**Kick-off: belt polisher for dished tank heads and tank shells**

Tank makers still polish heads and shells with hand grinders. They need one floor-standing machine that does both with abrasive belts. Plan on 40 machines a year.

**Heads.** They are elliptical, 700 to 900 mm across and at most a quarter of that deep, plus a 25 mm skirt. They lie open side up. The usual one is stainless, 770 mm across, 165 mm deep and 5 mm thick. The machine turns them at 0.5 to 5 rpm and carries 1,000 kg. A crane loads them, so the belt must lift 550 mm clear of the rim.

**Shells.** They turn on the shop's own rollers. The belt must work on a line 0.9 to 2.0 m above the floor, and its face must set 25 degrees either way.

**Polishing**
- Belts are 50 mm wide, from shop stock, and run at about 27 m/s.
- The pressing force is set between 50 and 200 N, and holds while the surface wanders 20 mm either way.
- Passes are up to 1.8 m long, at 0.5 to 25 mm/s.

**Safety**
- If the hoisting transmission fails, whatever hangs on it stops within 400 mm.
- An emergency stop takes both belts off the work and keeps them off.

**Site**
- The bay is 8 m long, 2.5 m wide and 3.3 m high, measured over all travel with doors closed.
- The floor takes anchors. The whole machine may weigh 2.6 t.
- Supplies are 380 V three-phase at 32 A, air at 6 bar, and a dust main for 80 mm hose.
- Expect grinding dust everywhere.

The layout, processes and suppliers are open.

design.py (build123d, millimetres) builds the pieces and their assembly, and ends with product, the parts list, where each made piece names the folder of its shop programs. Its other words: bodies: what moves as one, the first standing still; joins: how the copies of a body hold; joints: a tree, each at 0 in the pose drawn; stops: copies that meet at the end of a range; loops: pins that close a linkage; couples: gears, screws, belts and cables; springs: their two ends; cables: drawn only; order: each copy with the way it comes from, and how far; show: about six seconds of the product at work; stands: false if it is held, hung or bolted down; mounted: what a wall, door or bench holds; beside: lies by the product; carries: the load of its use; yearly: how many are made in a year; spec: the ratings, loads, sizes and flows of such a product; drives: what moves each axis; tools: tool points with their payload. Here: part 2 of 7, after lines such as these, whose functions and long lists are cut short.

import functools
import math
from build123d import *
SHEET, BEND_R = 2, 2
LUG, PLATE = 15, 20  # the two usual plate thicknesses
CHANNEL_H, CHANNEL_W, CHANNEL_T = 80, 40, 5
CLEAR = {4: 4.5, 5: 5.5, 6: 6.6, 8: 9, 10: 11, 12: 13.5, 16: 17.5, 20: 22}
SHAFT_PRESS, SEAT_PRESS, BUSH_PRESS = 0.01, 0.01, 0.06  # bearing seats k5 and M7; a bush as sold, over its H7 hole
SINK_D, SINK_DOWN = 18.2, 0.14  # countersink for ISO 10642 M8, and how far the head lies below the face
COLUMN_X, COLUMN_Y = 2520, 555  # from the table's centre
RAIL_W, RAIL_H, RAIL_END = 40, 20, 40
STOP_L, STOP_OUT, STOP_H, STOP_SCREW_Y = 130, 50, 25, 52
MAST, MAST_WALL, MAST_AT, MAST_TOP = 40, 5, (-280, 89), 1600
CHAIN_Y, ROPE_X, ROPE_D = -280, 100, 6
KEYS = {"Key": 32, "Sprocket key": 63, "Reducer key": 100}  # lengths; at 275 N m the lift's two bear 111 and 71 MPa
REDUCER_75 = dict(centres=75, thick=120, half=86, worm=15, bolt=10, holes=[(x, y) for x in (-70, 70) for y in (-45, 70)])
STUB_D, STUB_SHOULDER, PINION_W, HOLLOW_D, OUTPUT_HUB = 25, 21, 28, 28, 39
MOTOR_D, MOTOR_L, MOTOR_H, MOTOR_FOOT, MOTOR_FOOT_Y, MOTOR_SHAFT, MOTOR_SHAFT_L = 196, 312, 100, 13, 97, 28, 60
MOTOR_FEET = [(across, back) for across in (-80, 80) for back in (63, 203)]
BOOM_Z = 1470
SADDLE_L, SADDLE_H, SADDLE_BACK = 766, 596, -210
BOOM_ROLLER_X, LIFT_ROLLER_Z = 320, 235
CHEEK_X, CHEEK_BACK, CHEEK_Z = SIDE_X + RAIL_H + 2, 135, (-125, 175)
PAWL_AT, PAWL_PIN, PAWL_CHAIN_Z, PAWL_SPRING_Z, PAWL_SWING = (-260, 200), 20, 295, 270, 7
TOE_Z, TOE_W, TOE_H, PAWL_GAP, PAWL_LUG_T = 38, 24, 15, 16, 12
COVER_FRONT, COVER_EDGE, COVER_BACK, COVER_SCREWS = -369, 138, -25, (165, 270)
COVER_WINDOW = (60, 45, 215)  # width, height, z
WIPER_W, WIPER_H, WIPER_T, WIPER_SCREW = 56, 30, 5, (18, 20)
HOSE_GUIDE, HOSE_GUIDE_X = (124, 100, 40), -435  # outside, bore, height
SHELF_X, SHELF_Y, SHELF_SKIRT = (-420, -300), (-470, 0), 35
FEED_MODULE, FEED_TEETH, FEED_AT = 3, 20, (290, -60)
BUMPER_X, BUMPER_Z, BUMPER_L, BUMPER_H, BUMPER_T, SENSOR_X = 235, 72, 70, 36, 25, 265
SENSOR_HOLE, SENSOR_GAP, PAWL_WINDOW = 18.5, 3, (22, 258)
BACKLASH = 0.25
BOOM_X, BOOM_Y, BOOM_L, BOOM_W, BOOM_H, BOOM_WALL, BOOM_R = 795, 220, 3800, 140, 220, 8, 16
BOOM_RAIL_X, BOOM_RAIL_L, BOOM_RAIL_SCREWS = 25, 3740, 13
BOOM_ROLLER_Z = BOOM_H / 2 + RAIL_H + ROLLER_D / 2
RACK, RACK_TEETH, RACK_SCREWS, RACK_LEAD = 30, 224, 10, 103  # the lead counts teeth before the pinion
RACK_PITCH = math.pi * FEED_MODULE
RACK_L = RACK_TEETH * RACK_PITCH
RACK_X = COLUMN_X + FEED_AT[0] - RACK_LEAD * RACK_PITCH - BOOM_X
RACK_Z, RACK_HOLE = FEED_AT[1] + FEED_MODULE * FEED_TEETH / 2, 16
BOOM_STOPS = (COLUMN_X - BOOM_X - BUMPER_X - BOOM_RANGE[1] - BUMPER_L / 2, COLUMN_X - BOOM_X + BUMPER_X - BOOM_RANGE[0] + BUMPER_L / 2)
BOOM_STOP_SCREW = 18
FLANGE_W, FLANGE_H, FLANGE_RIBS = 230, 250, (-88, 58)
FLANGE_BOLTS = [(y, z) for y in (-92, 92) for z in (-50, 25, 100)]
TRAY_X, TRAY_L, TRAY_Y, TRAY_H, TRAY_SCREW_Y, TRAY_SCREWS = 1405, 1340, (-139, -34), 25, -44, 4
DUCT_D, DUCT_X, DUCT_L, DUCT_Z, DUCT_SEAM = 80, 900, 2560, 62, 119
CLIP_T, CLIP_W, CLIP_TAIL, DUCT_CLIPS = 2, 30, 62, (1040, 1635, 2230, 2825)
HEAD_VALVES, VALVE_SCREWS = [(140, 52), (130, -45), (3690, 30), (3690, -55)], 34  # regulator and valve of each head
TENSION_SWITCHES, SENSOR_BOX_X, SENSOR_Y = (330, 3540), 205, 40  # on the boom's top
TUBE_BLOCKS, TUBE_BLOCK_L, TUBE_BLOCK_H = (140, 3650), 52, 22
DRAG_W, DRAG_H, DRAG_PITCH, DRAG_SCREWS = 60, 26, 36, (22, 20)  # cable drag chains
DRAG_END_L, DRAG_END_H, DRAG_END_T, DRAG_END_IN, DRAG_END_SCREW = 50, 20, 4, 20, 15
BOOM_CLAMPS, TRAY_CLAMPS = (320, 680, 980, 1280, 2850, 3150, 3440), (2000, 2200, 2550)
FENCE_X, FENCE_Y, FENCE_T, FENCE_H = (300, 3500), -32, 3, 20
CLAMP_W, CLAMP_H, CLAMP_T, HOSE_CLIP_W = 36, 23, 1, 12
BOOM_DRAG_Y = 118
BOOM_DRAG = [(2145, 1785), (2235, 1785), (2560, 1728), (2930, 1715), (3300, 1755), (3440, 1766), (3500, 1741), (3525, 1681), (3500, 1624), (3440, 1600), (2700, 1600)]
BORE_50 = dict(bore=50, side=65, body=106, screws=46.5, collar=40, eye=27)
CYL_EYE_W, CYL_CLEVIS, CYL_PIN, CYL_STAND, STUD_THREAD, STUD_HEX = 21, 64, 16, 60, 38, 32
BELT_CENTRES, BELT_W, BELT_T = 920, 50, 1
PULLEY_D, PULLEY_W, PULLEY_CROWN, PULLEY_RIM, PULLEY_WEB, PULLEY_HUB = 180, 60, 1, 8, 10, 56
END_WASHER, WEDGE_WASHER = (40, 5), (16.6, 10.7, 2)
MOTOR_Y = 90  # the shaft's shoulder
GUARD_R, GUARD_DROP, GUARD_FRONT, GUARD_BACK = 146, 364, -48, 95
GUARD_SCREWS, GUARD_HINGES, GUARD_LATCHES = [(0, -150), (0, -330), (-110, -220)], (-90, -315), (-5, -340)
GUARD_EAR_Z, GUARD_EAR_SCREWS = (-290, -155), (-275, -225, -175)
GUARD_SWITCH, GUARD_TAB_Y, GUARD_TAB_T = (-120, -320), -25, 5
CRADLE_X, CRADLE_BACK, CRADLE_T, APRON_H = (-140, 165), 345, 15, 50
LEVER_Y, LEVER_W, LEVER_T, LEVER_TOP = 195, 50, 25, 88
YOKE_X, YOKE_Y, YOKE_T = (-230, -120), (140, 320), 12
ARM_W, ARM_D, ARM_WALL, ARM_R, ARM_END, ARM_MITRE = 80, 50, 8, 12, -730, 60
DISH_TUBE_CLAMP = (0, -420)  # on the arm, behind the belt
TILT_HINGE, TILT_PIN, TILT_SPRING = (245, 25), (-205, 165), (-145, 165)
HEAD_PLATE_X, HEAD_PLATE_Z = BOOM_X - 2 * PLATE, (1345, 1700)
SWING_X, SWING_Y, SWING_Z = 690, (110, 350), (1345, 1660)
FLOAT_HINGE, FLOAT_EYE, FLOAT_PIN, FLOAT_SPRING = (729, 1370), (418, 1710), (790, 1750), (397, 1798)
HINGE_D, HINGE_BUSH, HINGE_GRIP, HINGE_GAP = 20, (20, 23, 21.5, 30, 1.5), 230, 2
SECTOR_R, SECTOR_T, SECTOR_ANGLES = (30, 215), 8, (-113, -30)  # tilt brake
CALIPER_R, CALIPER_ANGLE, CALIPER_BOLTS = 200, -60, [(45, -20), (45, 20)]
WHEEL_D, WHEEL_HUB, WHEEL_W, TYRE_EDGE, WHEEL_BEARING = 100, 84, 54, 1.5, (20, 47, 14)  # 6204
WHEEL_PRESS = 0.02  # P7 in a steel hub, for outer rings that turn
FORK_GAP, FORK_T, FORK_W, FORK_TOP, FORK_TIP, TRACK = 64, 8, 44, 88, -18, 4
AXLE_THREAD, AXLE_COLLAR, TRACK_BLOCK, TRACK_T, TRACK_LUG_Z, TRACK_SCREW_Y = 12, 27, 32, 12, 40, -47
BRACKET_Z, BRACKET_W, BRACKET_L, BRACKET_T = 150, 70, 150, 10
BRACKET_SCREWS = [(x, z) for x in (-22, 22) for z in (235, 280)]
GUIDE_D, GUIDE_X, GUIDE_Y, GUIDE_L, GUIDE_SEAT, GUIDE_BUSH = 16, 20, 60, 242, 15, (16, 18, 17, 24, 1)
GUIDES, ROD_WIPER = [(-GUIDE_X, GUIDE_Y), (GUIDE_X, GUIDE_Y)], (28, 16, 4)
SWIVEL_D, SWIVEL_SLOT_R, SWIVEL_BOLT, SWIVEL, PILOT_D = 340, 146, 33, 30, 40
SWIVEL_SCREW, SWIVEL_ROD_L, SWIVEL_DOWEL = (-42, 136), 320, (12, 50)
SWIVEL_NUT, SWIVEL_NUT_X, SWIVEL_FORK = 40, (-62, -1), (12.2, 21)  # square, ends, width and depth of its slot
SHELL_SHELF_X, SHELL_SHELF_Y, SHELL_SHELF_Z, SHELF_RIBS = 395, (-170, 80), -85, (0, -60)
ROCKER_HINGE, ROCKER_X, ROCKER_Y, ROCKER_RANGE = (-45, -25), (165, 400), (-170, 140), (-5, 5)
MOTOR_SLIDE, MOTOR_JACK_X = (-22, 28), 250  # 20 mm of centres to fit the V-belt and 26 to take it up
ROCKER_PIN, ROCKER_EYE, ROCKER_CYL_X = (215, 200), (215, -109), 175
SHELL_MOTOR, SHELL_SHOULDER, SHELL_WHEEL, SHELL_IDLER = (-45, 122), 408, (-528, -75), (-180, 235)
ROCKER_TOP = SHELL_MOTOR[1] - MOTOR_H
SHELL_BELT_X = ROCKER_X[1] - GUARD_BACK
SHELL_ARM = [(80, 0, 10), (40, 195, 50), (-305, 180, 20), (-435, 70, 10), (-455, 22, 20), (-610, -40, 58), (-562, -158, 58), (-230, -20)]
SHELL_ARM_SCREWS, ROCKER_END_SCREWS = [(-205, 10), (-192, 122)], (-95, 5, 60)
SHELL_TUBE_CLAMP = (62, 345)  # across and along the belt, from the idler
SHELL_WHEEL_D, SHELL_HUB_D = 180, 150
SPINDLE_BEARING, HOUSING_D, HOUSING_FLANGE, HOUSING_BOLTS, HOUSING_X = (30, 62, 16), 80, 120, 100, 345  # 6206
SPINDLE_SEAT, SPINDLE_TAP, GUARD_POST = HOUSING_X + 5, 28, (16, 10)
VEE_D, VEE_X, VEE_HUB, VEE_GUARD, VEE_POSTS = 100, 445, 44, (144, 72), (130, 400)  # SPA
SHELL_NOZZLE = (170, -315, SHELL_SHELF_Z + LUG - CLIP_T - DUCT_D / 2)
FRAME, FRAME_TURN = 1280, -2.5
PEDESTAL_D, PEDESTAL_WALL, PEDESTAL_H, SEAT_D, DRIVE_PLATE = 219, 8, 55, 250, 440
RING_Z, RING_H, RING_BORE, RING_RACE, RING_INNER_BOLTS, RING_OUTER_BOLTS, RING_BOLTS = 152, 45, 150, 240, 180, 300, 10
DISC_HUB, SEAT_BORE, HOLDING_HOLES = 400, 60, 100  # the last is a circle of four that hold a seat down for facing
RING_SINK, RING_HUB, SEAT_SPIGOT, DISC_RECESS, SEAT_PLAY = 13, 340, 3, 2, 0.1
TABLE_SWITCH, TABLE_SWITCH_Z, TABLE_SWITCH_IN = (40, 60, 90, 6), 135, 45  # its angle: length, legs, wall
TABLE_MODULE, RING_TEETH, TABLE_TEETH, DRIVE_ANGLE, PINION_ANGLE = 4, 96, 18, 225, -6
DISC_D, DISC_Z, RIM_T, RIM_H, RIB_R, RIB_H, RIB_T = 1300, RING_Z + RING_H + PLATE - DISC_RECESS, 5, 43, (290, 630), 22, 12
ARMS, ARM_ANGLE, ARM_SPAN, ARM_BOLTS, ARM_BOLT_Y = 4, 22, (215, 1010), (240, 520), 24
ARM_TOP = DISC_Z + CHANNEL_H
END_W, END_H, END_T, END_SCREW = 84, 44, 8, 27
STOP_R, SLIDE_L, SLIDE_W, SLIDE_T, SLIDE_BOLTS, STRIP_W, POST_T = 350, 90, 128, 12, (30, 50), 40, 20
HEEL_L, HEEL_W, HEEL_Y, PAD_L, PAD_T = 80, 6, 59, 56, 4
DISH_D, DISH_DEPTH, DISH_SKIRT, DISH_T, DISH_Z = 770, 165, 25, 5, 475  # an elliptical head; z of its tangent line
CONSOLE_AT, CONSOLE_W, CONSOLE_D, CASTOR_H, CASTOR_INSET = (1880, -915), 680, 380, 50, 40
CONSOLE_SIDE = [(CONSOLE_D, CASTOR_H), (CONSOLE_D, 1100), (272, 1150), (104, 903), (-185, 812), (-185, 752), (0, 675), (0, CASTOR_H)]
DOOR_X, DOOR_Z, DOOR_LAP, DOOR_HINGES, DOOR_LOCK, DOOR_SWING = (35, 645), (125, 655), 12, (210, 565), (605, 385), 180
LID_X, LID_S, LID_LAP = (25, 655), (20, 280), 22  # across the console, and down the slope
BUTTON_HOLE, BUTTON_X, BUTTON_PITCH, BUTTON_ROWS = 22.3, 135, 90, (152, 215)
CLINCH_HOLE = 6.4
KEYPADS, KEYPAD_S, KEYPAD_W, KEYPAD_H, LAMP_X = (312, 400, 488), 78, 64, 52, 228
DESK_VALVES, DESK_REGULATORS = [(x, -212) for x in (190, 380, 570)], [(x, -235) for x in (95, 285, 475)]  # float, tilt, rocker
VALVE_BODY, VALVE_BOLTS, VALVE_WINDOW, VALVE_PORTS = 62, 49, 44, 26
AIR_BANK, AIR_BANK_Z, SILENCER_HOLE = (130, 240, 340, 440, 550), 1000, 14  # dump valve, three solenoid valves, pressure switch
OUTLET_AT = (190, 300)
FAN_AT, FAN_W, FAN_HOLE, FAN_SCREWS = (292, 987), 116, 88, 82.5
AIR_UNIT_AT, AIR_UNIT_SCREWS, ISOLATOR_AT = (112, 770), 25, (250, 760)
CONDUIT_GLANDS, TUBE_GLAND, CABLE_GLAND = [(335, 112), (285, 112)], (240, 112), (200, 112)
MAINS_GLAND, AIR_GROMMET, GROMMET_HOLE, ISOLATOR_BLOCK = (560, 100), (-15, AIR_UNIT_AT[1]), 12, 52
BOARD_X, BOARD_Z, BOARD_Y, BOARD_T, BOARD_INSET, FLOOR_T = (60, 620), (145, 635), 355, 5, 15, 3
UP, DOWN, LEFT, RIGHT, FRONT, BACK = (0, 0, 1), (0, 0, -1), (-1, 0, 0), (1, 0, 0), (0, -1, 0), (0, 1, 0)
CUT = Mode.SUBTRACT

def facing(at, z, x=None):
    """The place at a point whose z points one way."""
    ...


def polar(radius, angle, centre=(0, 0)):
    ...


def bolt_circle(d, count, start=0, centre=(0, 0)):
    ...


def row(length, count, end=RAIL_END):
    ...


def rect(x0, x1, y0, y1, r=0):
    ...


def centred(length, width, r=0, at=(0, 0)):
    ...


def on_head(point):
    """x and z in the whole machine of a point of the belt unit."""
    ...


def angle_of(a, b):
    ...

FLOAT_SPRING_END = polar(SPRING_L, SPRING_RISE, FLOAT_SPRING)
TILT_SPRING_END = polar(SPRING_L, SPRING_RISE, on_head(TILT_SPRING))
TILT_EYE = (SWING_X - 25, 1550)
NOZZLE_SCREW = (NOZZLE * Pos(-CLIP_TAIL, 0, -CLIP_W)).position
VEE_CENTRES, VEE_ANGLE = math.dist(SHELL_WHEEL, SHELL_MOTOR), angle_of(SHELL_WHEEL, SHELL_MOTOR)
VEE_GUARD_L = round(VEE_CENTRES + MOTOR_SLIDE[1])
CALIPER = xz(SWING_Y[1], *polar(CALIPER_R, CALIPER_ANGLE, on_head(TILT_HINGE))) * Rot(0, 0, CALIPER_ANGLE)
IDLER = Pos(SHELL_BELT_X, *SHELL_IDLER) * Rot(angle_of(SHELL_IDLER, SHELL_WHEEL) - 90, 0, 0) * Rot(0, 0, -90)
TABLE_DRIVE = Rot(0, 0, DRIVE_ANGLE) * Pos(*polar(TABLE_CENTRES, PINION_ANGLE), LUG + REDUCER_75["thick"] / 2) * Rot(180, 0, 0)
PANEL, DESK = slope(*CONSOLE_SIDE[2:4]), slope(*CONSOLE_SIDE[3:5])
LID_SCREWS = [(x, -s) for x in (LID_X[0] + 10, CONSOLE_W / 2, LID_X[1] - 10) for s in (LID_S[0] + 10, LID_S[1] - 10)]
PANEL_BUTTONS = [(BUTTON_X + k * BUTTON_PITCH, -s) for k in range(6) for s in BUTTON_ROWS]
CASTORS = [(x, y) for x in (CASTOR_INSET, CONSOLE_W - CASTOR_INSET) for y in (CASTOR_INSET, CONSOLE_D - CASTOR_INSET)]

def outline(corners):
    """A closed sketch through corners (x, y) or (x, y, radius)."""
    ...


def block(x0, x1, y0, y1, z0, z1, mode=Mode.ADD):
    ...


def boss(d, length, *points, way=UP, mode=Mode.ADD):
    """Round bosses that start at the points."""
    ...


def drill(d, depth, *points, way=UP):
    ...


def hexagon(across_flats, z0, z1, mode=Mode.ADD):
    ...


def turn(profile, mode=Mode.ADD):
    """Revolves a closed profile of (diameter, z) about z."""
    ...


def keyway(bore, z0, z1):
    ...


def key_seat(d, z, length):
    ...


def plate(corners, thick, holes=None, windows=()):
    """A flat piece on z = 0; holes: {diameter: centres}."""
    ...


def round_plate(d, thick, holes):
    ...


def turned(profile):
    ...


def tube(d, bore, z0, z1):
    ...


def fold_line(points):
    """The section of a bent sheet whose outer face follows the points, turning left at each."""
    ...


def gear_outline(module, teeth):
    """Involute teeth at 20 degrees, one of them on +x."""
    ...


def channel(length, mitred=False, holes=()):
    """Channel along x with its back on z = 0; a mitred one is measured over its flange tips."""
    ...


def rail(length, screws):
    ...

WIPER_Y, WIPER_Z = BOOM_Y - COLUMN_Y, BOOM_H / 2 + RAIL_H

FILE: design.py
def pinion(module, teeth):
    with BuildPart() as piece:
        extrude(gear_outline(module, teeth), PINION_W, dir=UP)
        turn([(0, 0), (STUB_D + 1, 0), (STUB_D, 0.5), (STUB_D, PINION_W - 0.5), (STUB_D + 1, PINION_W), (0, PINION_W)], CUT)
        keyway(STUB_D, 0, PINION_W)
    return piece.part


def make_feed_pinion():
    return pinion(FEED_MODULE, FEED_TEETH)


COVER_TOP = SADDLE_H / 2 + SHEET


def carriage_cover(back):
    """A tray with its floor on z = 0 and three flanges; the corners are left open for the brake."""
    half, high, zone = SADDLE_L / 2 + SHEET, COVER_TOP - COVER_EDGE, BEND_R + SHEET
    extrude(Plane.XZ.offset(-back) * fold_line([(-half, high), (-half, 0), (half, 0), (half, high)]), back - COVER_FRONT - zone)
    extrude(Plane.YZ * fold_line([(COVER_FRONT, high), (COVER_FRONT, 0), (back, 0)]), half - zone, both=True)
    for side in (-1, 1):
        drill(CLEAR[6], SHEET, *[(side * half, SADDLE_BACK - PLATE / 2, COVER_TOP - z) for z in COVER_SCREWS], way=(-side, 0, 0))


def make_upper_cover():
    """The window in its front shows the fall catch."""
    wide, high, z = COVER_WINDOW
    with BuildPart() as piece:
        carriage_cover(COVER_BACK)
        extrude(outline(rect(-CHEEK_X - STOP_OUT, CHEEK_X + STOP_OUT, CHAIN_Y - 40, 20, 10)), SHEET, mode=CUT)
        extrude(Plane.XZ.offset(-COVER_FRONT) * outline(centred(wide, high, 4, (0, COVER_TOP - z))), -SHEET, mode=CUT)
        for side in (-1, 1):
            drill(CLEAR[5], SHEET, *[(side * SADDLE_L / 2, WIPER_Y + k * WIPER_SCREW[0], COVER_TOP - WIPER_Z - WIPER_SCREW[1]) for k in (-1, 1)], way=(side, 0, 0))
    return piece.part


def make_lower_cover():
    with BuildPart() as piece:
        carriage_cover(SADDLE_BACK)
        drill(CLEAR[6], SHEET, *[(side * BOOM_ROLLER_X, COVER_FRONT, COVER_TOP - BOOM_ROLLER_Z) for side in (-1, 1)], way=BACK)
    return piece.part


def make_cable_shelf():
    (x0, x1), (y0, y1), zone = SHELF_X, SHELF_Y, BEND_R + SHEET
    with BuildPart() as piece:
        extrude(Plane.XZ.offset(-y1) * fold_line([(x1, SHEET), (x0, SHEET), (x0, SHEET - 2 * zone)]), y1 - y0)
        skirt = [(y0, SHEET - 2 * zone), (y1, SHEET - 2 * zone), (y1 + 25, SHEET - SHELF_SKIRT, 2), (y0 - 25, SHEET - SHELF_SKIRT, 2)]
        extrude(Plane.YZ.offset(x0) * outline(skirt), SHEET)
        drill(CLEAR[5], SHEET, *[(BOOM_DRAG[0][0] - COLUMN_X - DRAG_SCREWS[0], BOOM_DRAG_Y - COLUMN_Y + y, 0) for y in (-DRAG_SCREWS[1], DRAG_SCREWS[1])])
    return piece.part


def make_drag_chain_arm():
    x = MAST_AT[0]
    return plate(rect(HOSE_GUIDE_X - 20, -CHEEK_X - LUG, -20, 20), FORK_T, {5: [(x - DRAG_SCREWS[1], 0), (x + DRAG_SCREWS[1], 0)]})


def hose_guide_profile():
    """Flared at both ends, so that the dust hose runs through it."""
    d, bore, high = HOSE_GUIDE
    return [(d - 6, 0), (d, 0), (d, high), (d - 6, high), (bore, high - 15), (bore, 15)]


def make_hose_guide():
    return turned(hose_guide_profile())


# ---------------------------------------------------------------- boom

BOOM_RAIL_HOLES = [BOOM_RAIL_X + x for x in row(BOOM_RAIL_L, BOOM_RAIL_SCREWS)]
RACK_HOLES = [(RACK_X + x, RACK_Z + RACK_HOLE) for x in row(RACK_L, RACK_SCREWS)]
BOOM_STOP_HOLES = [(x + side * BOOM_STOP_SCREW, BUMPER_Z) for x in BOOM_STOPS for side in (-1, 1)]
TRAY_HOLES = [(TRAY_X + x, TRAY_SCREW_Y) for x in row(TRAY_L, TRAY_SCREWS)]
CLAMP_Y = FENCE_Y - 1 - CLAMP_W / 2
DRAG_END = (BOOM_DRAG[-1][0] - BOOM_X + DRAG_END_IN, BOOM_DRAG_Y - BOOM_Y)
DRAG_END_HOLES = [(DRAG_END[0] + side * DRAG_END_SCREW, DRAG_END[1]) for side in (-1, 1)]
TUBE_BLOCK_HOLES = [(x + side * VALVE_SCREWS, TRAY_SCREW_Y) for x in TUBE_BLOCKS for side in (-1, 1)]
SENSOR_HOLES = [(x + side * VALVE_SCREWS, SENSOR_Y) for x in (*TENSION_SWITCHES, SENSOR_BOX_X) for side in (-1, 1)]
VALVE_HOLES = [(x + side * VALVE_SCREWS, z) for x, z in HEAD_VALVES for side in (-1, 1)]


def make_boom():
    with BuildPart() as piece:
        with BuildSketch(Plane.YZ):
            RectangleRounded(BOOM_W, BOOM_H, BOOM_R)
            RectangleRounded(BOOM_W - 2 * BOOM_WALL, BOOM_H - 2 * BOOM_WALL, BOOM_R - BOOM_WALL, mode=CUT)
        extrude(amount=BOOM_L)
        for side in (-1, 1):
            drill(8, BOOM_WALL, *[(x, 0, side * BOOM_H / 2) for x in BOOM_RAIL_HOLES], way=(0, 0, -side))
        drill(8, BOOM_WALL, *[(x, BOOM_W / 2, z) for x, z in RACK_HOLES + BOOM_STOP_HOLES], way=FRONT)
        drill(6, BOOM_WALL, *[(x, y, BOOM_H / 2) for x, y in TRAY_HOLES], way=DOWN)
        drill(5, BOOM_WALL, *[(x, y, BOOM_H / 2) for x, y in TUBE_BLOCK_HOLES + SENSOR_HOLES], *[(x, CLAMP_Y, BOOM_H / 2) for x in BOOM_CLAMPS + TRAY_CLAMPS], way=DOWN)
        drill(8, BOOM_WALL, *[(x, -BOOM_W / 2, DUCT_Z - CLIP_TAIL) for x in DUCT_CLIPS], way=BACK)
        drill(5, BOOM_WALL, *[(x, -BOOM_W / 2, z) for x, z in VALVE_HOLES], way=BACK)
    return piece.part


def make_boom_rail():
    return rail(BOOM_RAIL_L, BOOM_RAIL_SCREWS)


def make_rack():
    """Along x, teeth up, pitch line on z = 0."""
    flank, half_tooth = math.tan(math.radians(20)), RACK_PITCH / 4 - BACKLASH / 2
    tip, root = FEED_MODULE, -1.25 * FEED_MODULE
    tooth = [(side * (half_tooth - z * flank), z) for side, z in ((-1, root), (-1, tip), (1, tip), (1, root))]
    teeth = [((k + 0.5) * RACK_PITCH + x, z) for k in range(RACK_TEETH) for x, z in tooth]
    with BuildPart() as piece:
        extrude(Plane.XZ * outline([(0, tip - RACK), (0, root), *teeth, (RACK_L, root), (RACK_L, tip - RACK)]), RACK / 2, both=True)
        with Locations(*[facing((x, -RACK / 2, -RACK_HOLE), FRONT) for x in row(RACK_L, RACK_SCREWS)]):
            CounterSinkHole(CLEAR[8] / 2, SINK_D / 2, RACK, 90)
    return piece.part


def make_boom_stop():
    with BuildPart() as piece:
        extrude(outline(centred(BUMPER_L, BUMPER_H, 2)), BUMPER_T)
        with Locations((-BOOM_STOP_SCREW, 0, BUMPER_T), (BOOM_STOP_SCREW, 0, BUMPER_T)):
            CounterSinkHole(CLEAR[8] / 2, SINK_D / 2, counter_sink_angle=90)
    return piece.part


def make_boom_flange():
    return plate(centred(FLANGE_W, FLANGE_H, 8), PLATE, {CLEAR[16]: FLANGE_BOLTS, 60: [(0, 0)]})


def make_flange_rib():
    return plate([(0, 0), (60, 0), (60, 6), (6, 42), (0, 42)], FORK_T)


def make_chain_tray():
    with BuildPart() as piece:
        extrude(Plane.YZ.offset(TRAY_X) * fold_line([(TRAY_Y[0], TRAY_H), (TRAY_Y[0], 0), (TRAY_Y[1], 0)]), TRAY_L)
        drill(CLEAR[6], SHEET, *[(x, y, 0) for x, y in TRAY_HOLES])
        drill(CLEAR[5], SHEET, *[(x, y, 0) for x, y in DRAG_END_HOLES], *[(x, CLAMP_Y, 0) for x in TRAY_CLAMPS])
    return piece.part


def make_cable_fence():
    """Stitch-welded on edge between the cables and the rollers' flanges."""
    with BuildPart() as piece:
        block(*FENCE_X, 0, FENCE_T, 0, FENCE_H)
    return piece.part


def make_swivel_lug():
    x, y = SWIVEL_SCREW
    return plate([(x - 22, RAIL_W / 2 + 8), (x + 22, RAIL_W / 2 + 8), (x + 22, y + 22, 20), (x - 22, y + 22, 20)], LUG, {16.2: [SWIVEL_SCREW]})


def make_swivel_nut():
    """Runs on the screw about z; its fork takes the swivel disc's dowel."""
    (x0, x1), half, (slot, deep) = SWIVEL_NUT_X, SWIVEL_NUT / 2, SWIVEL_FORK
    with BuildPart() as piece:
        block(x0, x1, -half, half, -half, half)
        block(x1 - deep, x1, -half, half, -slot / 2, slot / 2, CUT)
        drill(16, SWIVEL_NUT, (SWIVEL_SCREW[0], 0, -half))
    return piece.part


def make_swivel_flange():
    with BuildPart() as piece:
        with BuildSketch():
            Circle(SWIVEL_D / 2)
            Circle(PILOT_D / 2, mode=CUT)
            for middle in (0, 180):
                with BuildLine(mode=Mode.PRIVATE) as arc:
                    CenterArc((0, 0), SWIVEL_SLOT_R, middle - SWIVEL_BOLT - SWIVEL, 2 * (SWIVEL_BOLT + SWIVEL))
                SlotArc(arc.edge(), 12.5, mode=CUT)
        extrude(amount=LUG)
    return piece.part


# ---------------------------------------------------------------- dish head

def make_head_plate():
    return plate(rect(-FLANGE_W / 2, FLANGE_W / 2, HEAD_PLATE_Z[0] - BOOM_Z, HEAD_PLATE_Z[1] - BOOM_Z), PLATE, {16: FLANGE_BOLTS})


def make_head_lug():
    x, z = FLOAT_HINGE
    return plate([(HEAD_PLATE_X, z - 22), (x - 22, z - 22, 21), (x - 22, z + 22, 21), (HEAD_PLATE_X, z + 22)], PLATE, {HINGE_D: [FLOAT_HINGE]})


def head_post(eye, hole):
    """Stands on the head plate's top edge and reaches down its back."""
    x, top = HEAD_PLATE_X + PLATE, HEAD_PLATE_Z[1]
    corners = [(HEAD_PLATE_X, top), (x, top), (x, top - 60), (eye[0] + 18, top - 10), (eye[0] + 18, eye[1] + 18, 16), (eye[0] - 18, eye[1] + 18, 16)]
    return plate(corners, LUG, {hole: [eye]})


def make_float_rod_post():
    return head_post(FLOAT_PIN, CYL_PIN)


def make_float_spring_post():
    return head_post(FLOAT_SPRING_END, 10)


def make_swing_plate():
    return plate(rect(*SWING_Y, *SWING_Z, 3), LUG)


def make_swing_rib():
    """Carries the bushes of both hinges; the swing plate stands in its slot."""
    (x0, z0), (x1, z1), floor = on_head(TILT_HINGE), FLOAT_HINGE, SWING_Z[0]
    slot = [(SWING_X + LUG + 0.2, z1 + 22), (SWING_X + LUG + 0.2, floor), (SWING_X - 0.2, floor), (SWING_X - 0.2, floor + 85)]
    corners = [(x0 - 25, z0 - 26, 24), (x1 + 20, floor - 32, 20), (x1 + 20, z1 + 22, 19), *slot, (x0 - 25, z0 + 15, 20)]
    return plate(corners, PLATE, {HINGE_BUSH[1]: [(x0, z0), (x1, z1)]})


def make_swing_arm():
    top, (x, z) = SWING_Z[1], FLOAT_SPRING
    corners = [(x - 14, top + 12, 3), (SWING_X, top - 35), (SWING_X, top), (SWING_X + LUG, top), (SWING_X + LUG, top + 65, 5), (x + 45, top + 75, 20), (x + 14, z + 18, 12), (x - 14, z + 18, 12)]
    return plate(corners, LUG, {16.5: [FLOAT_EYE], 10: [FLOAT_SPRING]})


def swing_lug(eye, hole):
    x, z = eye
    return plate([(SWING_X, z - 30), (x - 18, z - 19, 16), (x - 18, z + 19, 16), (SWING_X, z + 30)], LUG, {hole: [eye]})


def make_tilt_cylinder_lug():
    return swing_lug(TILT_EYE, 16.5)


def make_tilt_spring_lug():
    return swing_lug(TILT_SPRING_END, 10)


def headed_pin_profile(size, span, seat):
    """Tight in the first lug, a running fit beyond it, and grooved to DIN 471."""
    d, tight, grip, (root, _, clip) = size - 0.06, size + 0.04, span + 0.2, SHAFT_CLIP[size]
    groove = [(d, grip), (root, grip), (root, grip + clip + 0.1), (d, grip + clip + 0.1)]
    head = [(0, -5), (size + 6, -5), (size + 8, -4), (size + 8, 0)]
    return [*head, (tight, 0), (tight, seat), (size - 1, seat + 2), (size - 1, seat + 3), (d, seat + 5), *groove, (d, grip + 5), (d - 2, grip + 6), (0, grip + 6)]


def hinge_pin_profile():
    return headed_pin_profile(HINGE_D, HINGE_GRIP, PLATE - 5)


def pawl_pin_profile():
    return headed_pin_profile(PAWL_PIN, PAWL_GAP + 2 * PAWL_LUG_T, PAWL_LUG_T / 2)


def make_pawl_pin():
    return turned(pawl_pin_profile())


def make_hinge_pin():
    return turned(hinge_pin_profile())


def cylinder_stud_profile():
    d, collar, grip = CYL_PIN - 0.05, CYL_STAND - CYL_EYE_W / 2 - 0.1, CYL_STAND + CYL_EYE_W / 2 + 0.1
    corners = math.ceil(STUD_HEX / math.cos(math.pi / 6))
    groove = [(d, grip), (15.2, grip), (15.2, grip + 1.1), (d, grip + 1.1)]  # DIN 471
    return [(0, -STUD_THREAD), (13, -STUD_THREAD), (16, 1.5 - STUD_THREAD), (16, 0), (STUD_HEX, 0), (corners, 1.5), (corners, collar - 1.5), (STUD_HEX, collar),
            (d, collar), *groove, (d, grip + 4), (d - 2, grip + 5), (0, grip + 5)]


def make_cylinder_stud():
    """Of hexagon bar: a spanner holds it while its nut is drawn to 40 kN."""
    with BuildPart() as piece:
        turn(cylinder_stud_profile())
        hexagon(STUD_HEX, -STUD_THREAD, 2 * CYL_STAND, Mode.INTERSECT)
    return piece.part


def make_tilt_sector():
    """About the tilt hinge; the brake grips its bare rim."""
    (inner, outer), (start, end) = SECTOR_R, SECTOR_ANGLES
    with BuildPart() as piece:
        with BuildSketch():
            with BuildLine():
                CenterArc((0, 0), outer, start, end - start)
                Polyline(polar(outer, end), polar(inner, end), polar(inner, start), polar(outer, start))
            make_face()
        extrude(amount=SECTOR_T)
    return piece.part


CALIPER_HOLES = [(at.X, at.Z) for at in ((CALIPER * Pos(x, y, 0)).position for x, y in CALIPER_BOLTS)]


def make_brake_arm():
    ((x0, z0), (x1, z1)), top = CALIPER_HOLES, TILT_EYE[1] - 40
    corners = [(SWING_X - 10, top, 5), (SWING_X - 10, z0, 20), (x0 + 5, z0 - 30, 20), (x1 + 30, z1, 20), (SWING_X + LUG + 15, top, 5)]
    return plate(corners, LUG, {CLEAR[10]: CALIPER_HOLES})


CRADLE_Z = -MOTOR_H - CRADLE_T


def make_cradle_plate():
    return plate(rect(*CRADLE_X, GUARD_BACK, CRADLE_BACK), CRADLE_T, {CLEAR[10]: [(x, MOTOR_Y + y) for x, y in MOTOR_FEET]})


def make_cradle_cheek():
    x, z = TILT_HINGE
    corners = [(ARM_W / 2, CRADLE_Z), (ARM_W / 2, CRADLE_Z - 45), (x - 30, CRADLE_Z - 50, 40), (x + 30, z + 25, 20), (x - 23, z + 25, 20), (CRADLE_X[1] + 5, CRADLE_Z)]
    return plate(corners, PLATE, {HINGE_D: [TILT_HINGE]})


def make_cradle_apron():
    return plate(rect(GUARD_BACK + 5, CRADLE_BACK, -MOTOR_H - APRON_H, -MOTOR_H, 2), CRADLE_T)


def make_tilt_lever():
    low = -MOTOR_H - APRON_H + 8
    return plate([(LEVER_Y, low, 12), (LEVER_Y + LEVER_W, low, 12), (LEVER_Y + LEVER_W, LEVER_TOP), (LEVER_Y, LEVER_TOP)], LEVER_T)


def make_lever_yoke():
    return plate(rect(*YOKE_X, *YOKE_Y, 4), YOKE_T)


def yoke_post(hole):
    high = TILT_PIN[1] - LEVER_TOP - YOKE_T
    return plate([(-18, -high), (18, -high), (18, 18, 12), (-18, 18, 12)], LUG, {hole: [(0, 0)]})


def make_tilt_rod_post():
    return yoke_post(CYL_PIN)


def make_tilt_spring_post():
    return yoke_post(10)


def make_belt_arm():
    """Box section about z, mitred at its lower end."""
    rise = ARM_D / 2 * math.tan(math.radians(ARM_MITRE))
    screws = [(x, z - BELT_CENTRES) for x, z in BRACKET_SCREWS] + GUARD_SCREWS[:2]
    with BuildPart() as piece:
        with BuildSketch(Plane.XY.offset(CRADLE_Z)):
            RectangleRounded(ARM_W, ARM_D, ARM_R)
            RectangleRounded(ARM_W - 2 * ARM_WALL, ARM_D - 2 * ARM_WALL, ARM_R - ARM_WALL, mode=CUT)
        extrude(amount=ARM_END - 2 * rise - CRADLE_Z)
        split(bisect_by=Plane((0, 0, ARM_END), z_dir=(0, -rise, ARM_D / 2)))
        drill(8, ARM_WALL, *[(x, -ARM_D / 2, z) for x, z in screws], way=BACK)
        drill(5, ARM_WALL, (DISH_TUBE_CLAMP[0], -ARM_D / 2, DISH_TUBE_CLAMP[1]), way=BACK)
    return piece.part


def make_guard_stay():
    with BuildPart() as piece:
        add(plate(rect(-GUARD_R, -ARM_W / 2, *GUARD_EAR_Z), PLATE, {8: GUARD_SCREWS[2:]}))
        drill(6, 18, *[(-GUARD_R, z, PLATE / 2) for z in GUARD_EAR_SCREWS], way=RIGHT)
    return piece.part


def make_nozzle_stay():
    x, z = NOZZLE_SCREW.X, NOZZLE_SCREW.Z
    return plate([(ARM_W / 2, z - 15), (x + 18, z - 15, 8), (x + 18, z + 15, 8), (ARM_W / 2, z + 15)], LUG, {8: [(x, z)]})


def drive_pulley_profile():
    """z runs toward the motor; the rim is crowned by two cones."""
    half, web, inside = PULLEY_W / 2, MOTOR_Y - MOTOR_SHAFT_L - 1, PULLEY_D - 2 * PULLEY_RIM
    edge = PULLEY_D - 2 * PULLEY_CROWN
    return [(inside + 2, -half), (edge, -half), (PULLEY_D, -half / 3), (PULLEY_D, half / 3), (edge, half), (edge, web + PULLEY_WEB), (PULLEY_HUB, web + PULLEY_WEB),
            (PULLEY_HUB, MOTOR_Y - 1), (PULLEY_HUB - 2, MOTOR_Y), (MOTOR_SHAFT + 1, MOTOR_Y), (MOTOR_SHAFT, MOTOR_Y - 0.5), (MOTOR_SHAFT, web), (inside, web), (inside, 1 - half)]


def make_drive_pulley():
    with BuildPart() as piece:
        turn(drive_pulley_profile())
        keyway(MOTOR_SHAFT, 0, MOTOR_Y)
    return piece.part


def make_end_washer():
    return round_plate(END_WASHER[0], END_WASHER[1], {CLEAR[10]: [(0, 0)]})


def guard_outline(radius, drop=GUARD_DROP):
    with BuildSketch(mode=Mode.PRIVATE) as sketch:
        with BuildLine():
            ThreePointArc((radius, 0), (0, radius), (-radius, 0))
            Polyline((-radius, 0), (-radius, -drop), (radius, -drop), (radius, 0))
        make_face()
    return sketch.sketch


def rolled_band(radius, drop, width):
    with BuildPart() as piece:
        with BuildSketch():
            add(guard_outline(radius, drop))
            add(guard_outline(radius - SHEET, drop), mode=CUT)
        extrude(amount=width)
    return piece.part


GUARD_BAND = (GUARD_R, GUARD_DROP, GUARD_BACK - SHEET - GUARD_FRONT)


def make_guard_band():
    return rolled_band(*GUARD_BAND)


def make_guard_back():
    with BuildPart() as piece:
        extrude(guard_outline(GUARD_R), SHEET, dir=UP)
        drill(90, SHEET, (0, 0, 0))
        drill(GROMMET_HOLE, SHEET, (*GUARD_SWITCH, 0))
        drill(CLEAR[8], SHEET, *[(x, z, 0) for x, z in GUARD_SCREWS])
    return piece.part


def make_guard_door():
    with BuildPart() as piece:
        extrude(guard_outline(GUARD_R), SHEET, dir=UP)
    return piece.part


def make_guard_ear():
    return plate(rect(GUARD_BACK - 25, GUARD_BACK + 25, *GUARD_EAR_Z, 3), SHEET, {CLEAR[6]: [(GUARD_BACK + PLATE / 2, z) for z in GUARD_EAR_SCREWS]})


def make_guard_switch_tab():
    x, z = GUARD_SWITCH
    return plate([(SHEET - GUARD_R, z - 18), (x + 18, z - 18, 10), (x + 18, z + 18, 10), (SHEET - GUARD_R, z + 18)], GUARD_TAB_T, {SENSOR_HOLE: [GUARD_SWITCH]})


# ---------------------------------------------------------------- belt tensioner, one on each head

CYL_HOLES = [c[:2] for c in centred(BORE_50["screws"], BORE_50["screws"])]


def make_tensioner_back():
    return plate(rect(-BRACKET_W / 2, BRACKET_W / 2, BRACKET_Z - 10, BRACKET_Z + BRACKET_L + PLATE + 10, 3), BRACKET_T, {CLEAR[8]: BRACKET_SCREWS})


def make_tensioner_shelf():
    half, back = BRACKET_W / 2, GUARD_BACK - BRACKET_T
    holes = {BORE_50["collar"] + 0.5: [(0, 0)], CLEAR[8]: CYL_HOLES, GUIDE_BUSH[1]: GUIDES}  # ISO 15552 front face
    return plate([(-half, -half, 6), (half, -half, 6), (half, back), (-half, back)], PLATE, holes)


def make_guide_shelf():
    """Its bushes lie 150 above those of the tensioner's shelf, so the two guide rods take all side load off the piston rod."""
    half, front, back = BRACKET_W / 2, GUIDE_Y - 18, GUARD_BACK - BRACKET_T
    return plate([(-half, front, 6), (half, front, 6), (half, back), (-half, back)], PLATE, {GUIDE_BUSH[1]: GUIDES})


def make_fork_crown():
    leg = FORK_GAP / 2 + FORK_T
    half = [(FORK_W / 2, -leg, 2), (FORK_W / 2, leg), (GUIDE_X + 13, GUIDE_Y - 10, 5), (GUIDE_X + 13, GUIDE_Y + 14, 5)]
    return plate(half + [(-x, *rest) for x, *rest in half[::-1]], PLATE, {16: [(0, 0)], GUIDE_SEAT: GUIDES})


def fork_leg(slot_top):
    """The axle goes up an open slot."""
    half = AXLE_THREAD / 2 + 0.2
    corners = [(-FORK_W / 2, FORK_TIP, 10), (FORK_W / 2, FORK_TIP, 10), (FORK_W / 2, FORK_TOP), (-FORK_W / 2, FORK_TOP)]
    with BuildPart() as piece:
        with BuildSketch():
            add(outline(corners))
            SlotCenterPoint((0, FORK_TIP), (0, slot_top), 2 * half, mode=CUT)
        extrude(amount=FORK_T)
    return piece.part


def make_fork_front_leg():
    return fork_leg(TRACK)


def make_fork_rear_leg():
    return fork_leg(0)


def make_tracking_lug():
    face = -FORK_GAP / 2 - FORK_T
    return plate([(-12, face), (-12, face - 16, 4), (12, face - 16, 4), (12, face)], TRACK_T, {6: [(0, TRACK_SCREW_Y)]})


def make_tracking_block():
    return plate(centred(TRACK_BLOCK, TRACK_BLOCK, 3), TRACK_T, {AXLE_THREAD + 0.5: [(0, 0)]})


def guide_rod_profile():
    """Its foot is pressed into the fork's crown, up to the shoulder."""
    d, foot = GUIDE_D - 0.05, GUIDE_SEAT + 0.04
    return [(0, 0), (foot - 2, 0), (foot, 1), (foot, PLATE), (d, PLATE), (d, GUIDE_L - 1), (d - 2, GUIDE_L), (0, GUIDE_L)]


def make_guide_rod():
    return turned(guide_rod_profile())


def wheel_axle_profile():
    """z runs toward the mounting face."""
    d, width = WHEEL_BEARING[0] + SHAFT_PRESS, WHEEL_BEARING[2]
    half = FORK_GAP / 2
    front, rear = -half - FORK_T - TRACK_T - 17, half + FORK_T + 17
    return [(0, front), (AXLE_THREAD - 3, front), (AXLE_THREAD, front + 1.5), (AXLE_THREAD, 1 - half), (d - 2, 1 - half), (d, 2 - half), (d, width),
            (AXLE_COLLAR, width), (AXLE_COLLAR, half), (AXLE_THREAD, half), (AXLE_THREAD, rear - 1.5), (AXLE_THREAD - 3, rear), (0, rear)]


def make_wheel_axle():
    return turned(wheel_axle_profile())


def sleeve_profile(d, bore, length):
    return [(bore + 1, 0), (d - 1, 0), (d, 0.5), (d, length - 0.5), (d - 1, length), (bore + 1, length), (bore, length - 0.5), (bore, 0.5)]


AXLE_SLEEVE = (AXLE_COLLAR, WHEEL_BEARING[0] + 0.2, FORK_GAP / 2 - WHEEL_BEARING[2])


def make_axle_sleeve():
    return turned(sleeve_profile(*AXLE_SLEEVE))


def wheel_hub_profile():
    seat, width = WHEEL_BEARING[1] - WHEEL_PRESS, WHEEL_BEARING[2]
    half = WHEEL_W / 2
    groove = [(seat, width + 1.85), (49.5, width + 1.85), (49.5, width), (seat, width)]  # DIN 472
    return [(41, -half), (WHEEL_HUB, -half), (WHEEL_HUB, half), (seat + 2, half), (seat, half - 1), *groove, (seat, -width), (41, -width)]


def make_wheel_hub():
    return turned(wheel_hub_profile())


def tyre(d, hub):
    half = WHEEL_W / 2
    return turned([(hub, -half), (d, -half, TYRE_EDGE), (d, half, TYRE_EDGE), (hub, half)])


def make_wheel_tyre():
    return tyre(WHEEL_D, WHEEL_HUB)


# ---------------------------------------------------------------- shell head

SWIVEL_BOLTS = [polar(SWIVEL_SLOT_R, middle + side * SWIVEL_BOLT) for middle in (0, 180) for side in (-1, 1)]
HOUSING_HOLES = bolt_circle(HOUSING_BOLTS, 4, 45, SHELL_WHEEL)
VEE_POST_HOLES = [polar(s, VEE_ANGLE, SHELL_WHEEL) for s in VEE_POSTS]
ROCKER_END_HOLES = [(y, ROCKER_TOP - LUG / 2) for y in ROCKER_END_SCREWS]


def make_swivel_disc():
    return round_plate(SWIVEL_D, LUG, {12: [*SWIVEL_BOLTS, (SWIVEL_SLOT_R, 0)], 30.5: [(0, 0)]})


def swivel_pilot_profile():
    d = PILOT_D - 0.1
    return [(0, -LUG - 5), (d - 6, -LUG - 5), (d, -LUG), (d, 0), (30, 0), (30, LUG + 7), (28, LUG + 8), (0, LUG + 8)]


def make_swivel_pilot():
    return turned(swivel_pilot_profile())


def make_shell_shelf():
    (y0, y1), x = SHELL_SHELF_Y, SHELL_SHELF_X
    return plate([(2 * LUG, y0 + 40), (100, y0), (x, y0, 10), (x, y1, 10), (2 * LUG, y1)], LUG)


def make_shelf_rib():
    z = SHELL_SHELF_Z
    return plate([(2 * LUG, z), (2 * LUG, z - 65), (SHELL_SHELF_X - 30, z - 12), (SHELL_SHELF_X - 30, z)], LUG)


def hinge_lug(high, hole):
    """Its foot lies `high` below the hole."""
    return plate([(-32, -high), (32, -high), (22, 22, 19), (-22, 22, 19)], PLATE, {hole: [(0, 0)]})


def make_shelf_lug():
    return hinge_lug(ROCKER_HINGE[1] - SHELL_SHELF_Z - LUG, HINGE_BUSH[1])


def make_rocker_lug():
    return hinge_lug(ROCKER_TOP - LUG - ROCKER_HINGE[1], HINGE_D)


def make_shelf_outrigger():
    z, end = SHELL_SHELF_Z, ROCKER_EYE[0] + 25
    return plate([(0, z), (0, z - 30), (end, z - 50, 20), (end, z, 20)], LUG, {16.5: [ROCKER_EYE]})


def make_shell_nozzle_stay():
    x, y = SHELL_NOZZLE[0] - CLIP_TAIL, SHELL_NOZZLE[1]
    return plate(rect(x - 20, x + 20, y - 20, -100, 5), LUG, {8: [(x, y)]})


def make_rocker_plate():
    """The motor slides in slots to tension the V-belt."""
    with BuildPart() as piece:
        with BuildSketch():
            add(outline(rect(*ROCKER_X, *ROCKER_Y)))
            with Locations(*[(SHELL_SHOULDER - back, SHELL_MOTOR[0] + across + sum(MOTOR_SLIDE) / 2) for across, back in MOTOR_FEET]):
                SlotCenterToCenter(MOTOR_SLIDE[1] - MOTOR_SLIDE[0], 12, rotation=90, mode=CUT)
        extrude(amount=LUG)
        drill(8, 22, *[(ROCKER_X[1], y, LUG / 2) for y in ROCKER_END_SCREWS], way=LEFT)
    return piece.part


def make_rocker_cheek():
    y = ROCKER_Y[0]
    return plate([(y, -15), (y, 155, 10), (y - 42, 155, 10), (y - 60, -15, 10)], LUG, {8: SHELL_ARM_SCREWS})


def make_rocker_lever():
    (y, z), back = ROCKER_PIN, ROCKER_Y[1]
    return plate([(back - 48, ROCKER_TOP), (back, ROCKER_TOP), (back, z - 20, 15), (y + 18, z - 18, 16), (y + 18, z + 18, 16), (back - 45, z + 30, 15)], LUG, {CYL_PIN: [ROCKER_PIN]})


def make_shell_arm():
    *bracket, clamp = [(at.Y, at.Z) for at in ((IDLER * Pos(x, 0, z)).position for x, z in [*BRACKET_SCREWS, SHELL_TUBE_CLAMP])]
    holes = {HOUSING_D + 0.5: [SHELL_WHEEL], CLEAR[8]: HOUSING_HOLES + SHELL_ARM_SCREWS + ROCKER_END_HOLES, 8: bracket + VEE_POST_HOLES, 5: [clamp]}
    y, z = SHELL_MOTOR
    return plate(SHELL_ARM, LUG, holes, [rect(y + MOTOR_SLIDE[0] - 42, y + MOTOR_SLIDE[1] + 42, z - 42, z + 42, 40)])

def spindle_housing_profile():
    seat, face, end = SPINDLE_BEARING[1] - SEAT_PRESS, ROCKER_X[1], ROCKER_X[1] + LUG
    groove = [(seat, SHELL_SHOULDER + 2.15), (65, SHELL_SHOULDER + 2.15), (65, SHELL_SHOULDER), (seat, SHELL_SHOULDER)]  # DIN 472
    return [(50, HOUSING_X), (HOUSING_D - 2, HOUSING_X), (HOUSING_D, HOUSING_X + 1), (HOUSING_D, face - 12), (HOUSING_FLANGE, face - 12), (HOUSING_FLANGE, face),
            (HOUSING_D, face), (HOUSING_D, end - 1), (HOUSING_D - 2, end), (seat + 2, end), (seat, end - 1), *groove, (seat, SPINDLE_SEAT), (50, SPINDLE_SEAT)]


def make_spindle_housing():
    with BuildPart() as piece:
        turn(spindle_housing_profile())
        drill(8, 12, *[(x, y, ROCKER_X[1]) for x, y in bolt_circle(HOUSING_BOLTS, 4, 45)], way=DOWN)
    return piece.part


SPINDLE_KEYS = [(MOTOR_SHAFT, z, KEYS["Key"]) for z in (SHELL_BELT_X, SHELL_SHOULDER + MOTOR_SHAFT_L / 2)]
SPINDLE_SPACER = (38, SPINDLE_BEARING[0] + 0.2, SHELL_SHOULDER - SPINDLE_SEAT - 2 * SPINDLE_BEARING[2])


def spindle_profile():
    d, seat = MOTOR_SHAFT, SPINDLE_BEARING[0] + SHAFT_PRESS
    start, collar, end = SHELL_BELT_X - WHEEL_W / 2 + 1, SHELL_BELT_X + WHEEL_W / 2, SHELL_SHOULDER + MOTOR_SHAFT_L
    return [(0, start), (d - 2, start), (d, start + 1), (d, collar), (38, collar), (38, SPINDLE_SEAT), (seat, SPINDLE_SEAT), (seat, SHELL_SHOULDER - 2), (d, SHELL_SHOULDER - 1),
            (d, end - 1), (d - 2, end), (0, end)]


def make_shell_spindle():
    profile = spindle_profile()
    with BuildPart() as piece:
        turn(profile)
        for seat in SPINDLE_KEYS:
            key_seat(*seat)
        drill(10, SPINDLE_TAP, (0, 0, profile[0][1]))
        drill(10, SPINDLE_TAP, (0, 0, profile[-1][1]), way=DOWN)
    return piece.part


def make_spindle_spacer():
    return turned(sleeve_profile(*SPINDLE_SPACER))


def shell_hub_profile():
    d, half = MOTOR_SHAFT, WHEEL_W / 2
    return [(d + 1, -half), (SHELL_HUB_D, -half), (SHELL_HUB_D, half), (d + 1, half), (d, half - 0.5), (d, 0.5 - half)]


def make_shell_wheel_hub():
    with BuildPart() as piece:
        turn(shell_hub_profile())
        keyway(MOTOR_SHAFT, -WHEEL_W / 2, WHEEL_W / 2)
    return piece.part


def make_shell_wheel_tyre():
    return tyre(SHELL_WHEEL_D, SHELL_HUB_D)


def vee_half_width(d):
    """ISO 4183 groove SPA: 11 wide at the datum diameter, 34 degrees."""
    return 5.5 + (d - VEE_D) / 2 * math.tan(math.radians(17))


def vee_pulley_profile():
    d, end, top, root = MOTOR_SHAFT, SHELL_SHOULDER + MOTOR_SHAFT_L + 1, VEE_D + 5.5, VEE_D - 22
    groove = [(x, VEE_X + side * vee_half_width(x)) for x, side in ((top, -1), (root, -1), (root, 1), (top, 1))]
    return [(d + 1, SHELL_SHOULDER), (VEE_HUB - 4, SHELL_SHOULDER), (VEE_HUB, SHELL_SHOULDER + 2), (VEE_HUB, VEE_X - 12), (top, VEE_X - 12), *groove, (top, VEE_X + 12),
            (VEE_HUB, VEE_X + 12), (VEE_HUB, end - 1), (VEE_HUB - 2, end), (d + 1, end), (d, end - 0.5), (d, SHELL_SHOULDER + 0.5)]


def make_vee_pulley():
    with BuildPart() as piece:
        turn(vee_pulley_profile())
        keyway(MOTOR_SHAFT, SHELL_SHOULDER, SHELL_SHOULDER + MOTOR_SHAFT_L + 1)
    return piece.part


VEE_BAND = (VEE_GUARD[0] / 2, VEE_GUARD_L / 2 - 0.2, VEE_GUARD[1] - SHEET - 1)


def make_vee_guard():
    """x runs from the wheel's axis to the motor's."""
    with BuildPart() as piece:
        with BuildSketch():
            SlotCenterPoint((VEE_GUARD_L / 2, 0), (0, 0), VEE_GUARD[0])
            with Locations(*[(s, 0) for s in VEE_POSTS]):
                Circle(CLEAR[8] / 2, mode=CUT)
        extrude(amount=SHEET)
    return piece.part


def make_vee_guard_band():
    return rolled_band(*VEE_BAND)


def make_guard_post():
    return tube(*GUARD_POST, 0, VEE_GUARD[1] - SHEET)


# ---------------------------------------------------------------- turntable

def make_frame_channel():
    return channel(FRAME, mitred=True)


def make_frame_cross_member():
    return channel(FRAME - 2 * CHANNEL_W)


def make_frame_half_member():
    return channel((FRAME - 3 * CHANNEL_W) / 2)


TABLE_DRIVE_HOLES = [(at.X, at.Y) for at in ((TABLE_DRIVE * Pos(x, y, 0)).position for x, y in REDUCER_75["holes"])]


def make_table_drive_plate():
    near, far = -CHANNEL_W / 2, -CHANNEL_W / 2 - DRIVE_PLATE
    return plate([(near, near, 12), (far + 20, near), (far + 20, near - 20), (near - 20, far + 20), (near, far + 20)], LUG, {10: TABLE_DRIVE_HOLES})


def make_table_pinion():
    return pinion(TABLE_MODULE, TABLE_TEETH)


def make_pedestal():
    return tube(PEDESTAL_D, PEDESTAL_D - 2 * PEDESTAL_WALL, 0, PEDESTAL_H)


def make_ring_seat():
    """Faced after welding, with a spigot for the slewing ring; the reducer's holes are then drilled from that spigot."""
    with BuildPart() as piece:
        add(round_plate(SEAT_D, PLATE - SEAT_SPIGOT, {12: bolt_circle(RING_INNER_BOLTS, RING_BOLTS)}))
        boss(RING_BORE - SEAT_PLAY, PLATE, (0, 0, 0))
        drill(SEAT_BORE, PLATE, (0, 0, 0))
        drill(CLEAR[6], PLATE, *[(x, y, 0) for x, y in bolt_circle(HOLDING_HOLES, 4)])
    return piece.part


def make_table_switch_bracket():
    length, wide, high, wall = TABLE_SWITCH
    with BuildPart() as piece:
        extrude(Plane.YZ * outline([(0, 0), (wide, 0), (wide, wall), (wall, wall), (wall, high), (0, high)]), length / 2, both=True)
        drill(SENSOR_HOLE, wall, (0, TABLE_SWITCH_IN, 0))
    return piece.part


DISC_SEAT = (RING_HUB + SEAT_PLAY, RING_RACE - 4)


def make_table_disc():
    arms = [polar(math.hypot(r, y), 360 * k / ARMS + angle_of((0, 0), (r, y))) for k in range(ARMS) for r in ARM_BOLTS for y in (-ARM_BOLT_Y, ARM_BOLT_Y)]
    return round_plate(DISC_D - 2 * RIM_T - 0.4, PLATE, {DISC_HUB + 0.4: [(0, 0)], 10: arms})


def make_disc_hub():
    """Let into the disc and welded flush; the gear ring's seat is milled after welding."""
    with BuildPart() as piece:
        add(round_plate(DISC_HUB, PLATE, {CLEAR[12]: bolt_circle(RING_OUTER_BOLTS, RING_BOLTS), CLEAR[6]: bolt_circle(HOLDING_HOLES, 4)}))
        add(tube(*DISC_SEAT, 0, DISC_RECESS), mode=CUT)
    return piece.part


def make_disc_rim():
    return tube(DISC_D, DISC_D - 2 * RIM_T, 0, RIM_H)


def make_disc_rib():
    return plate(rect(*RIB_R, -RIB_H, 0), RIB_T)


def table_arm(side):
    return channel(ARM_SPAN[1] - ARM_SPAN[0], holes=[(r - sum(ARM_SPAN) / 2, side) for r in ARM_BOLTS])


def make_left_arm_channel():
    return table_arm(1)


def make_right_arm_channel():
    return table_arm(-1)


def make_arm_end():
    return plate(centred(END_W, END_H, 2), END_T, {6: [(-END_SCREW, 5), (END_SCREW, 5)]})


def make_arm_end_cap():
    return plate(centred(END_W, END_H, 2), END_T, {CLEAR[6]: [(-END_SCREW, 5), (END_SCREW, 5)]})


SLIDE_HOLES = [c[:2] for c in centred(2 * SLIDE_BOLTS[0], 2 * SLIDE_BOLTS[1])]


def make_stop_slide():
    return plate(centred(SLIDE_L, SLIDE_W, 4), SLIDE_T, {CLEAR[8]: SLIDE_HOLES})


def make_stop_strip():
    return plate(rect(-SLIDE_L / 2, SLIDE_L / 2, SLIDE_W / 2 - STRIP_W, SLIDE_W / 2, 3), SLIDE_T, {8: SLIDE_HOLES[2:]})


def make_stop_heel():
    """As thick as the arm's flange, so that the bolts draw the strip up square."""
    return plate(centred(HEEL_L, HEEL_W), CHANNEL_T)


STOP_SEAT = DISH_Z - math.hypot(DISH_D / 2, DISH_DEPTH) - PAD_T * math.sqrt(2) + STOP_R - ARM_TOP - SLIDE_T


def make_stop_post():
    """Its 45 degree seat carries a dish that lies open side up; the step centres one that lies face down."""
    seat = STOP_SEAT
    return plate([(-30, 0), (30, 0), (30, seat - 25), (20, seat - 25), (20, seat + 12), (12, seat + 12), (-30, seat - 30)], POST_T)


# ---------------------------------------------------------------- console

FAN_HOLES = [c[:2] for c in centred(FAN_SCREWS, FAN_SCREWS, at=FAN_AT)]
AIR_UNIT_HOLES = [(AIR_UNIT_AT[0] + side * AIR_UNIT_SCREWS, AIR_UNIT_AT[1] + 32) for side in (-1, 1)]
OUTLET_HOLES = [c[:2] for c in centred(FAN_SCREWS, FAN_SCREWS, at=OUTLET_AT)]
AIR_BANK_HOLES = [(x + side * VALVE_SCREWS, AIR_BANK_Z) for x in AIR_BANK for side in (-1, 1)]
HOOD_SEAM, DESK_SEAM = (CONSOLE_D, CONSOLE_SIDE[3][1]), (CONSOLE_D, CONSOLE_SIDE[6][1])
HOOD_SIDE, DESK_SIDE, BASE_SIDE = [HOOD_SEAM, *CONSOLE_SIDE[1:4]], [DESK_SEAM, HOOD_SEAM, *CONSOLE_SIDE[3:7]], [CONSOLE_SIDE[0], DESK_SEAM, *CONSOLE_SIDE[6:]]


def make_console_left_side():
    return plate(BASE_SIDE, SHEET, {32.5: CONDUIT_GLANDS, 25.5: [TUBE_GLAND], 20.5: [CABLE_GLAND]})


def make_console_right_side():
    return plate(BASE_SIDE, SHEET, {FAN_HOLE: [OUTLET_AT], CLEAR[4]: OUTLET_HOLES})


def make_desk_left_side():
    return plate(DESK_SIDE, SHEET, {CLEAR[5]: AIR_UNIT_HOLES, GROMMET_HOLE: [AIR_GROMMET]})


def make_desk_right_side():
    return plate(DESK_SIDE, SHEET, {BUTTON_HOLE: [ISOLATOR_AT]})


def make_hood_left_side():
    return plate(HOOD_SIDE, SHEET, {FAN_HOLE: [FAN_AT], CLEAR[4]: FAN_HOLES})


def make_hood_right_side():
    return plate(HOOD_SIDE, SHEET)


def console_skin(points, face):
    """A bent sheet between the two sides, with a window for the lid on one face."""
    window = rect(LID_X[0] + LID_LAP, LID_X[1] - LID_LAP, LID_LAP - LID_S[1], -LID_LAP - LID_S[0], 6)
    with BuildPart() as piece:
        extrude(Plane.YZ.offset(SHEET) * fold_line(points), CONSOLE_W - 2 * SHEET)
        with BuildSketch(Plane(face)):
            add(outline(window))
            with Locations(*LID_SCREWS):
                Circle(CLINCH_HOLE / 2)
        extrude(amount=-SHEET, mode=CUT)
    return piece.part


def make_console_hood():
    return console_skin(CONSOLE_SIDE[1:4], PANEL)


def make_console_desk():
    return console_skin(CONSOLE_SIDE[3:6], DESK)


def make_console_apron():
    return plate(rect(SHEET, CONSOLE_W - SHEET, -round(math.dist(*CONSOLE_SIDE[5:7])), -SHEET - 0.2), SHEET)


def make_console_back():
    holes = {20.5: [MAINS_GLAND], CLEAR[5]: AIR_BANK_HOLES, SILENCER_HOLE: [(x, AIR_BANK_Z) for x in AIR_BANK[:-1]]}
    return plate(rect(SHEET, CONSOLE_W - SHEET, CASTOR_H, CONSOLE_SIDE[1][1] - SHEET), SHEET, holes)


def make_console_front():
    opening = rect(DOOR_X[0] + DOOR_LAP, DOOR_X[1] - DOOR_LAP, DOOR_Z[0] + DOOR_LAP, DOOR_Z[1] - DOOR_LAP, 5)
    return plate(rect(SHEET, CONSOLE_W - SHEET, CASTOR_H, CONSOLE_SIDE[6][1] - 1), SHEET, windows=[opening])


def make_console_floor():
    return plate(rect(SHEET, CONSOLE_W - SHEET, SHEET, CONSOLE_D - SHEET), FLOOR_T, {CLEAR[8]: CASTORS})


def make_console_door():
    return plate(rect(*DOOR_X, *DOOR_Z, 3), SHEET, {BUTTON_HOLE: [DOOR_LOCK]})


LID = rect(*LID_X, -LID_S[1], -LID_S[0], 3)
DESK_VALVE_SCREWS = [c[:2] for at in DESK_VALVES for c in centred(VALVE_BOLTS, VALVE_BOLTS, at=at)]


def make_instrument_lid():
    keypads = [centred(KEYPAD_W, KEYPAD_H, 0, (x, -KEYPAD_S)) for x in KEYPADS]
    return plate(LID, SHEET, {CLEAR[5]: LID_SCREWS, BUTTON_HOLE: PANEL_BUTTONS + [(LAMP_X, -KEYPAD_S)]}, keypads)
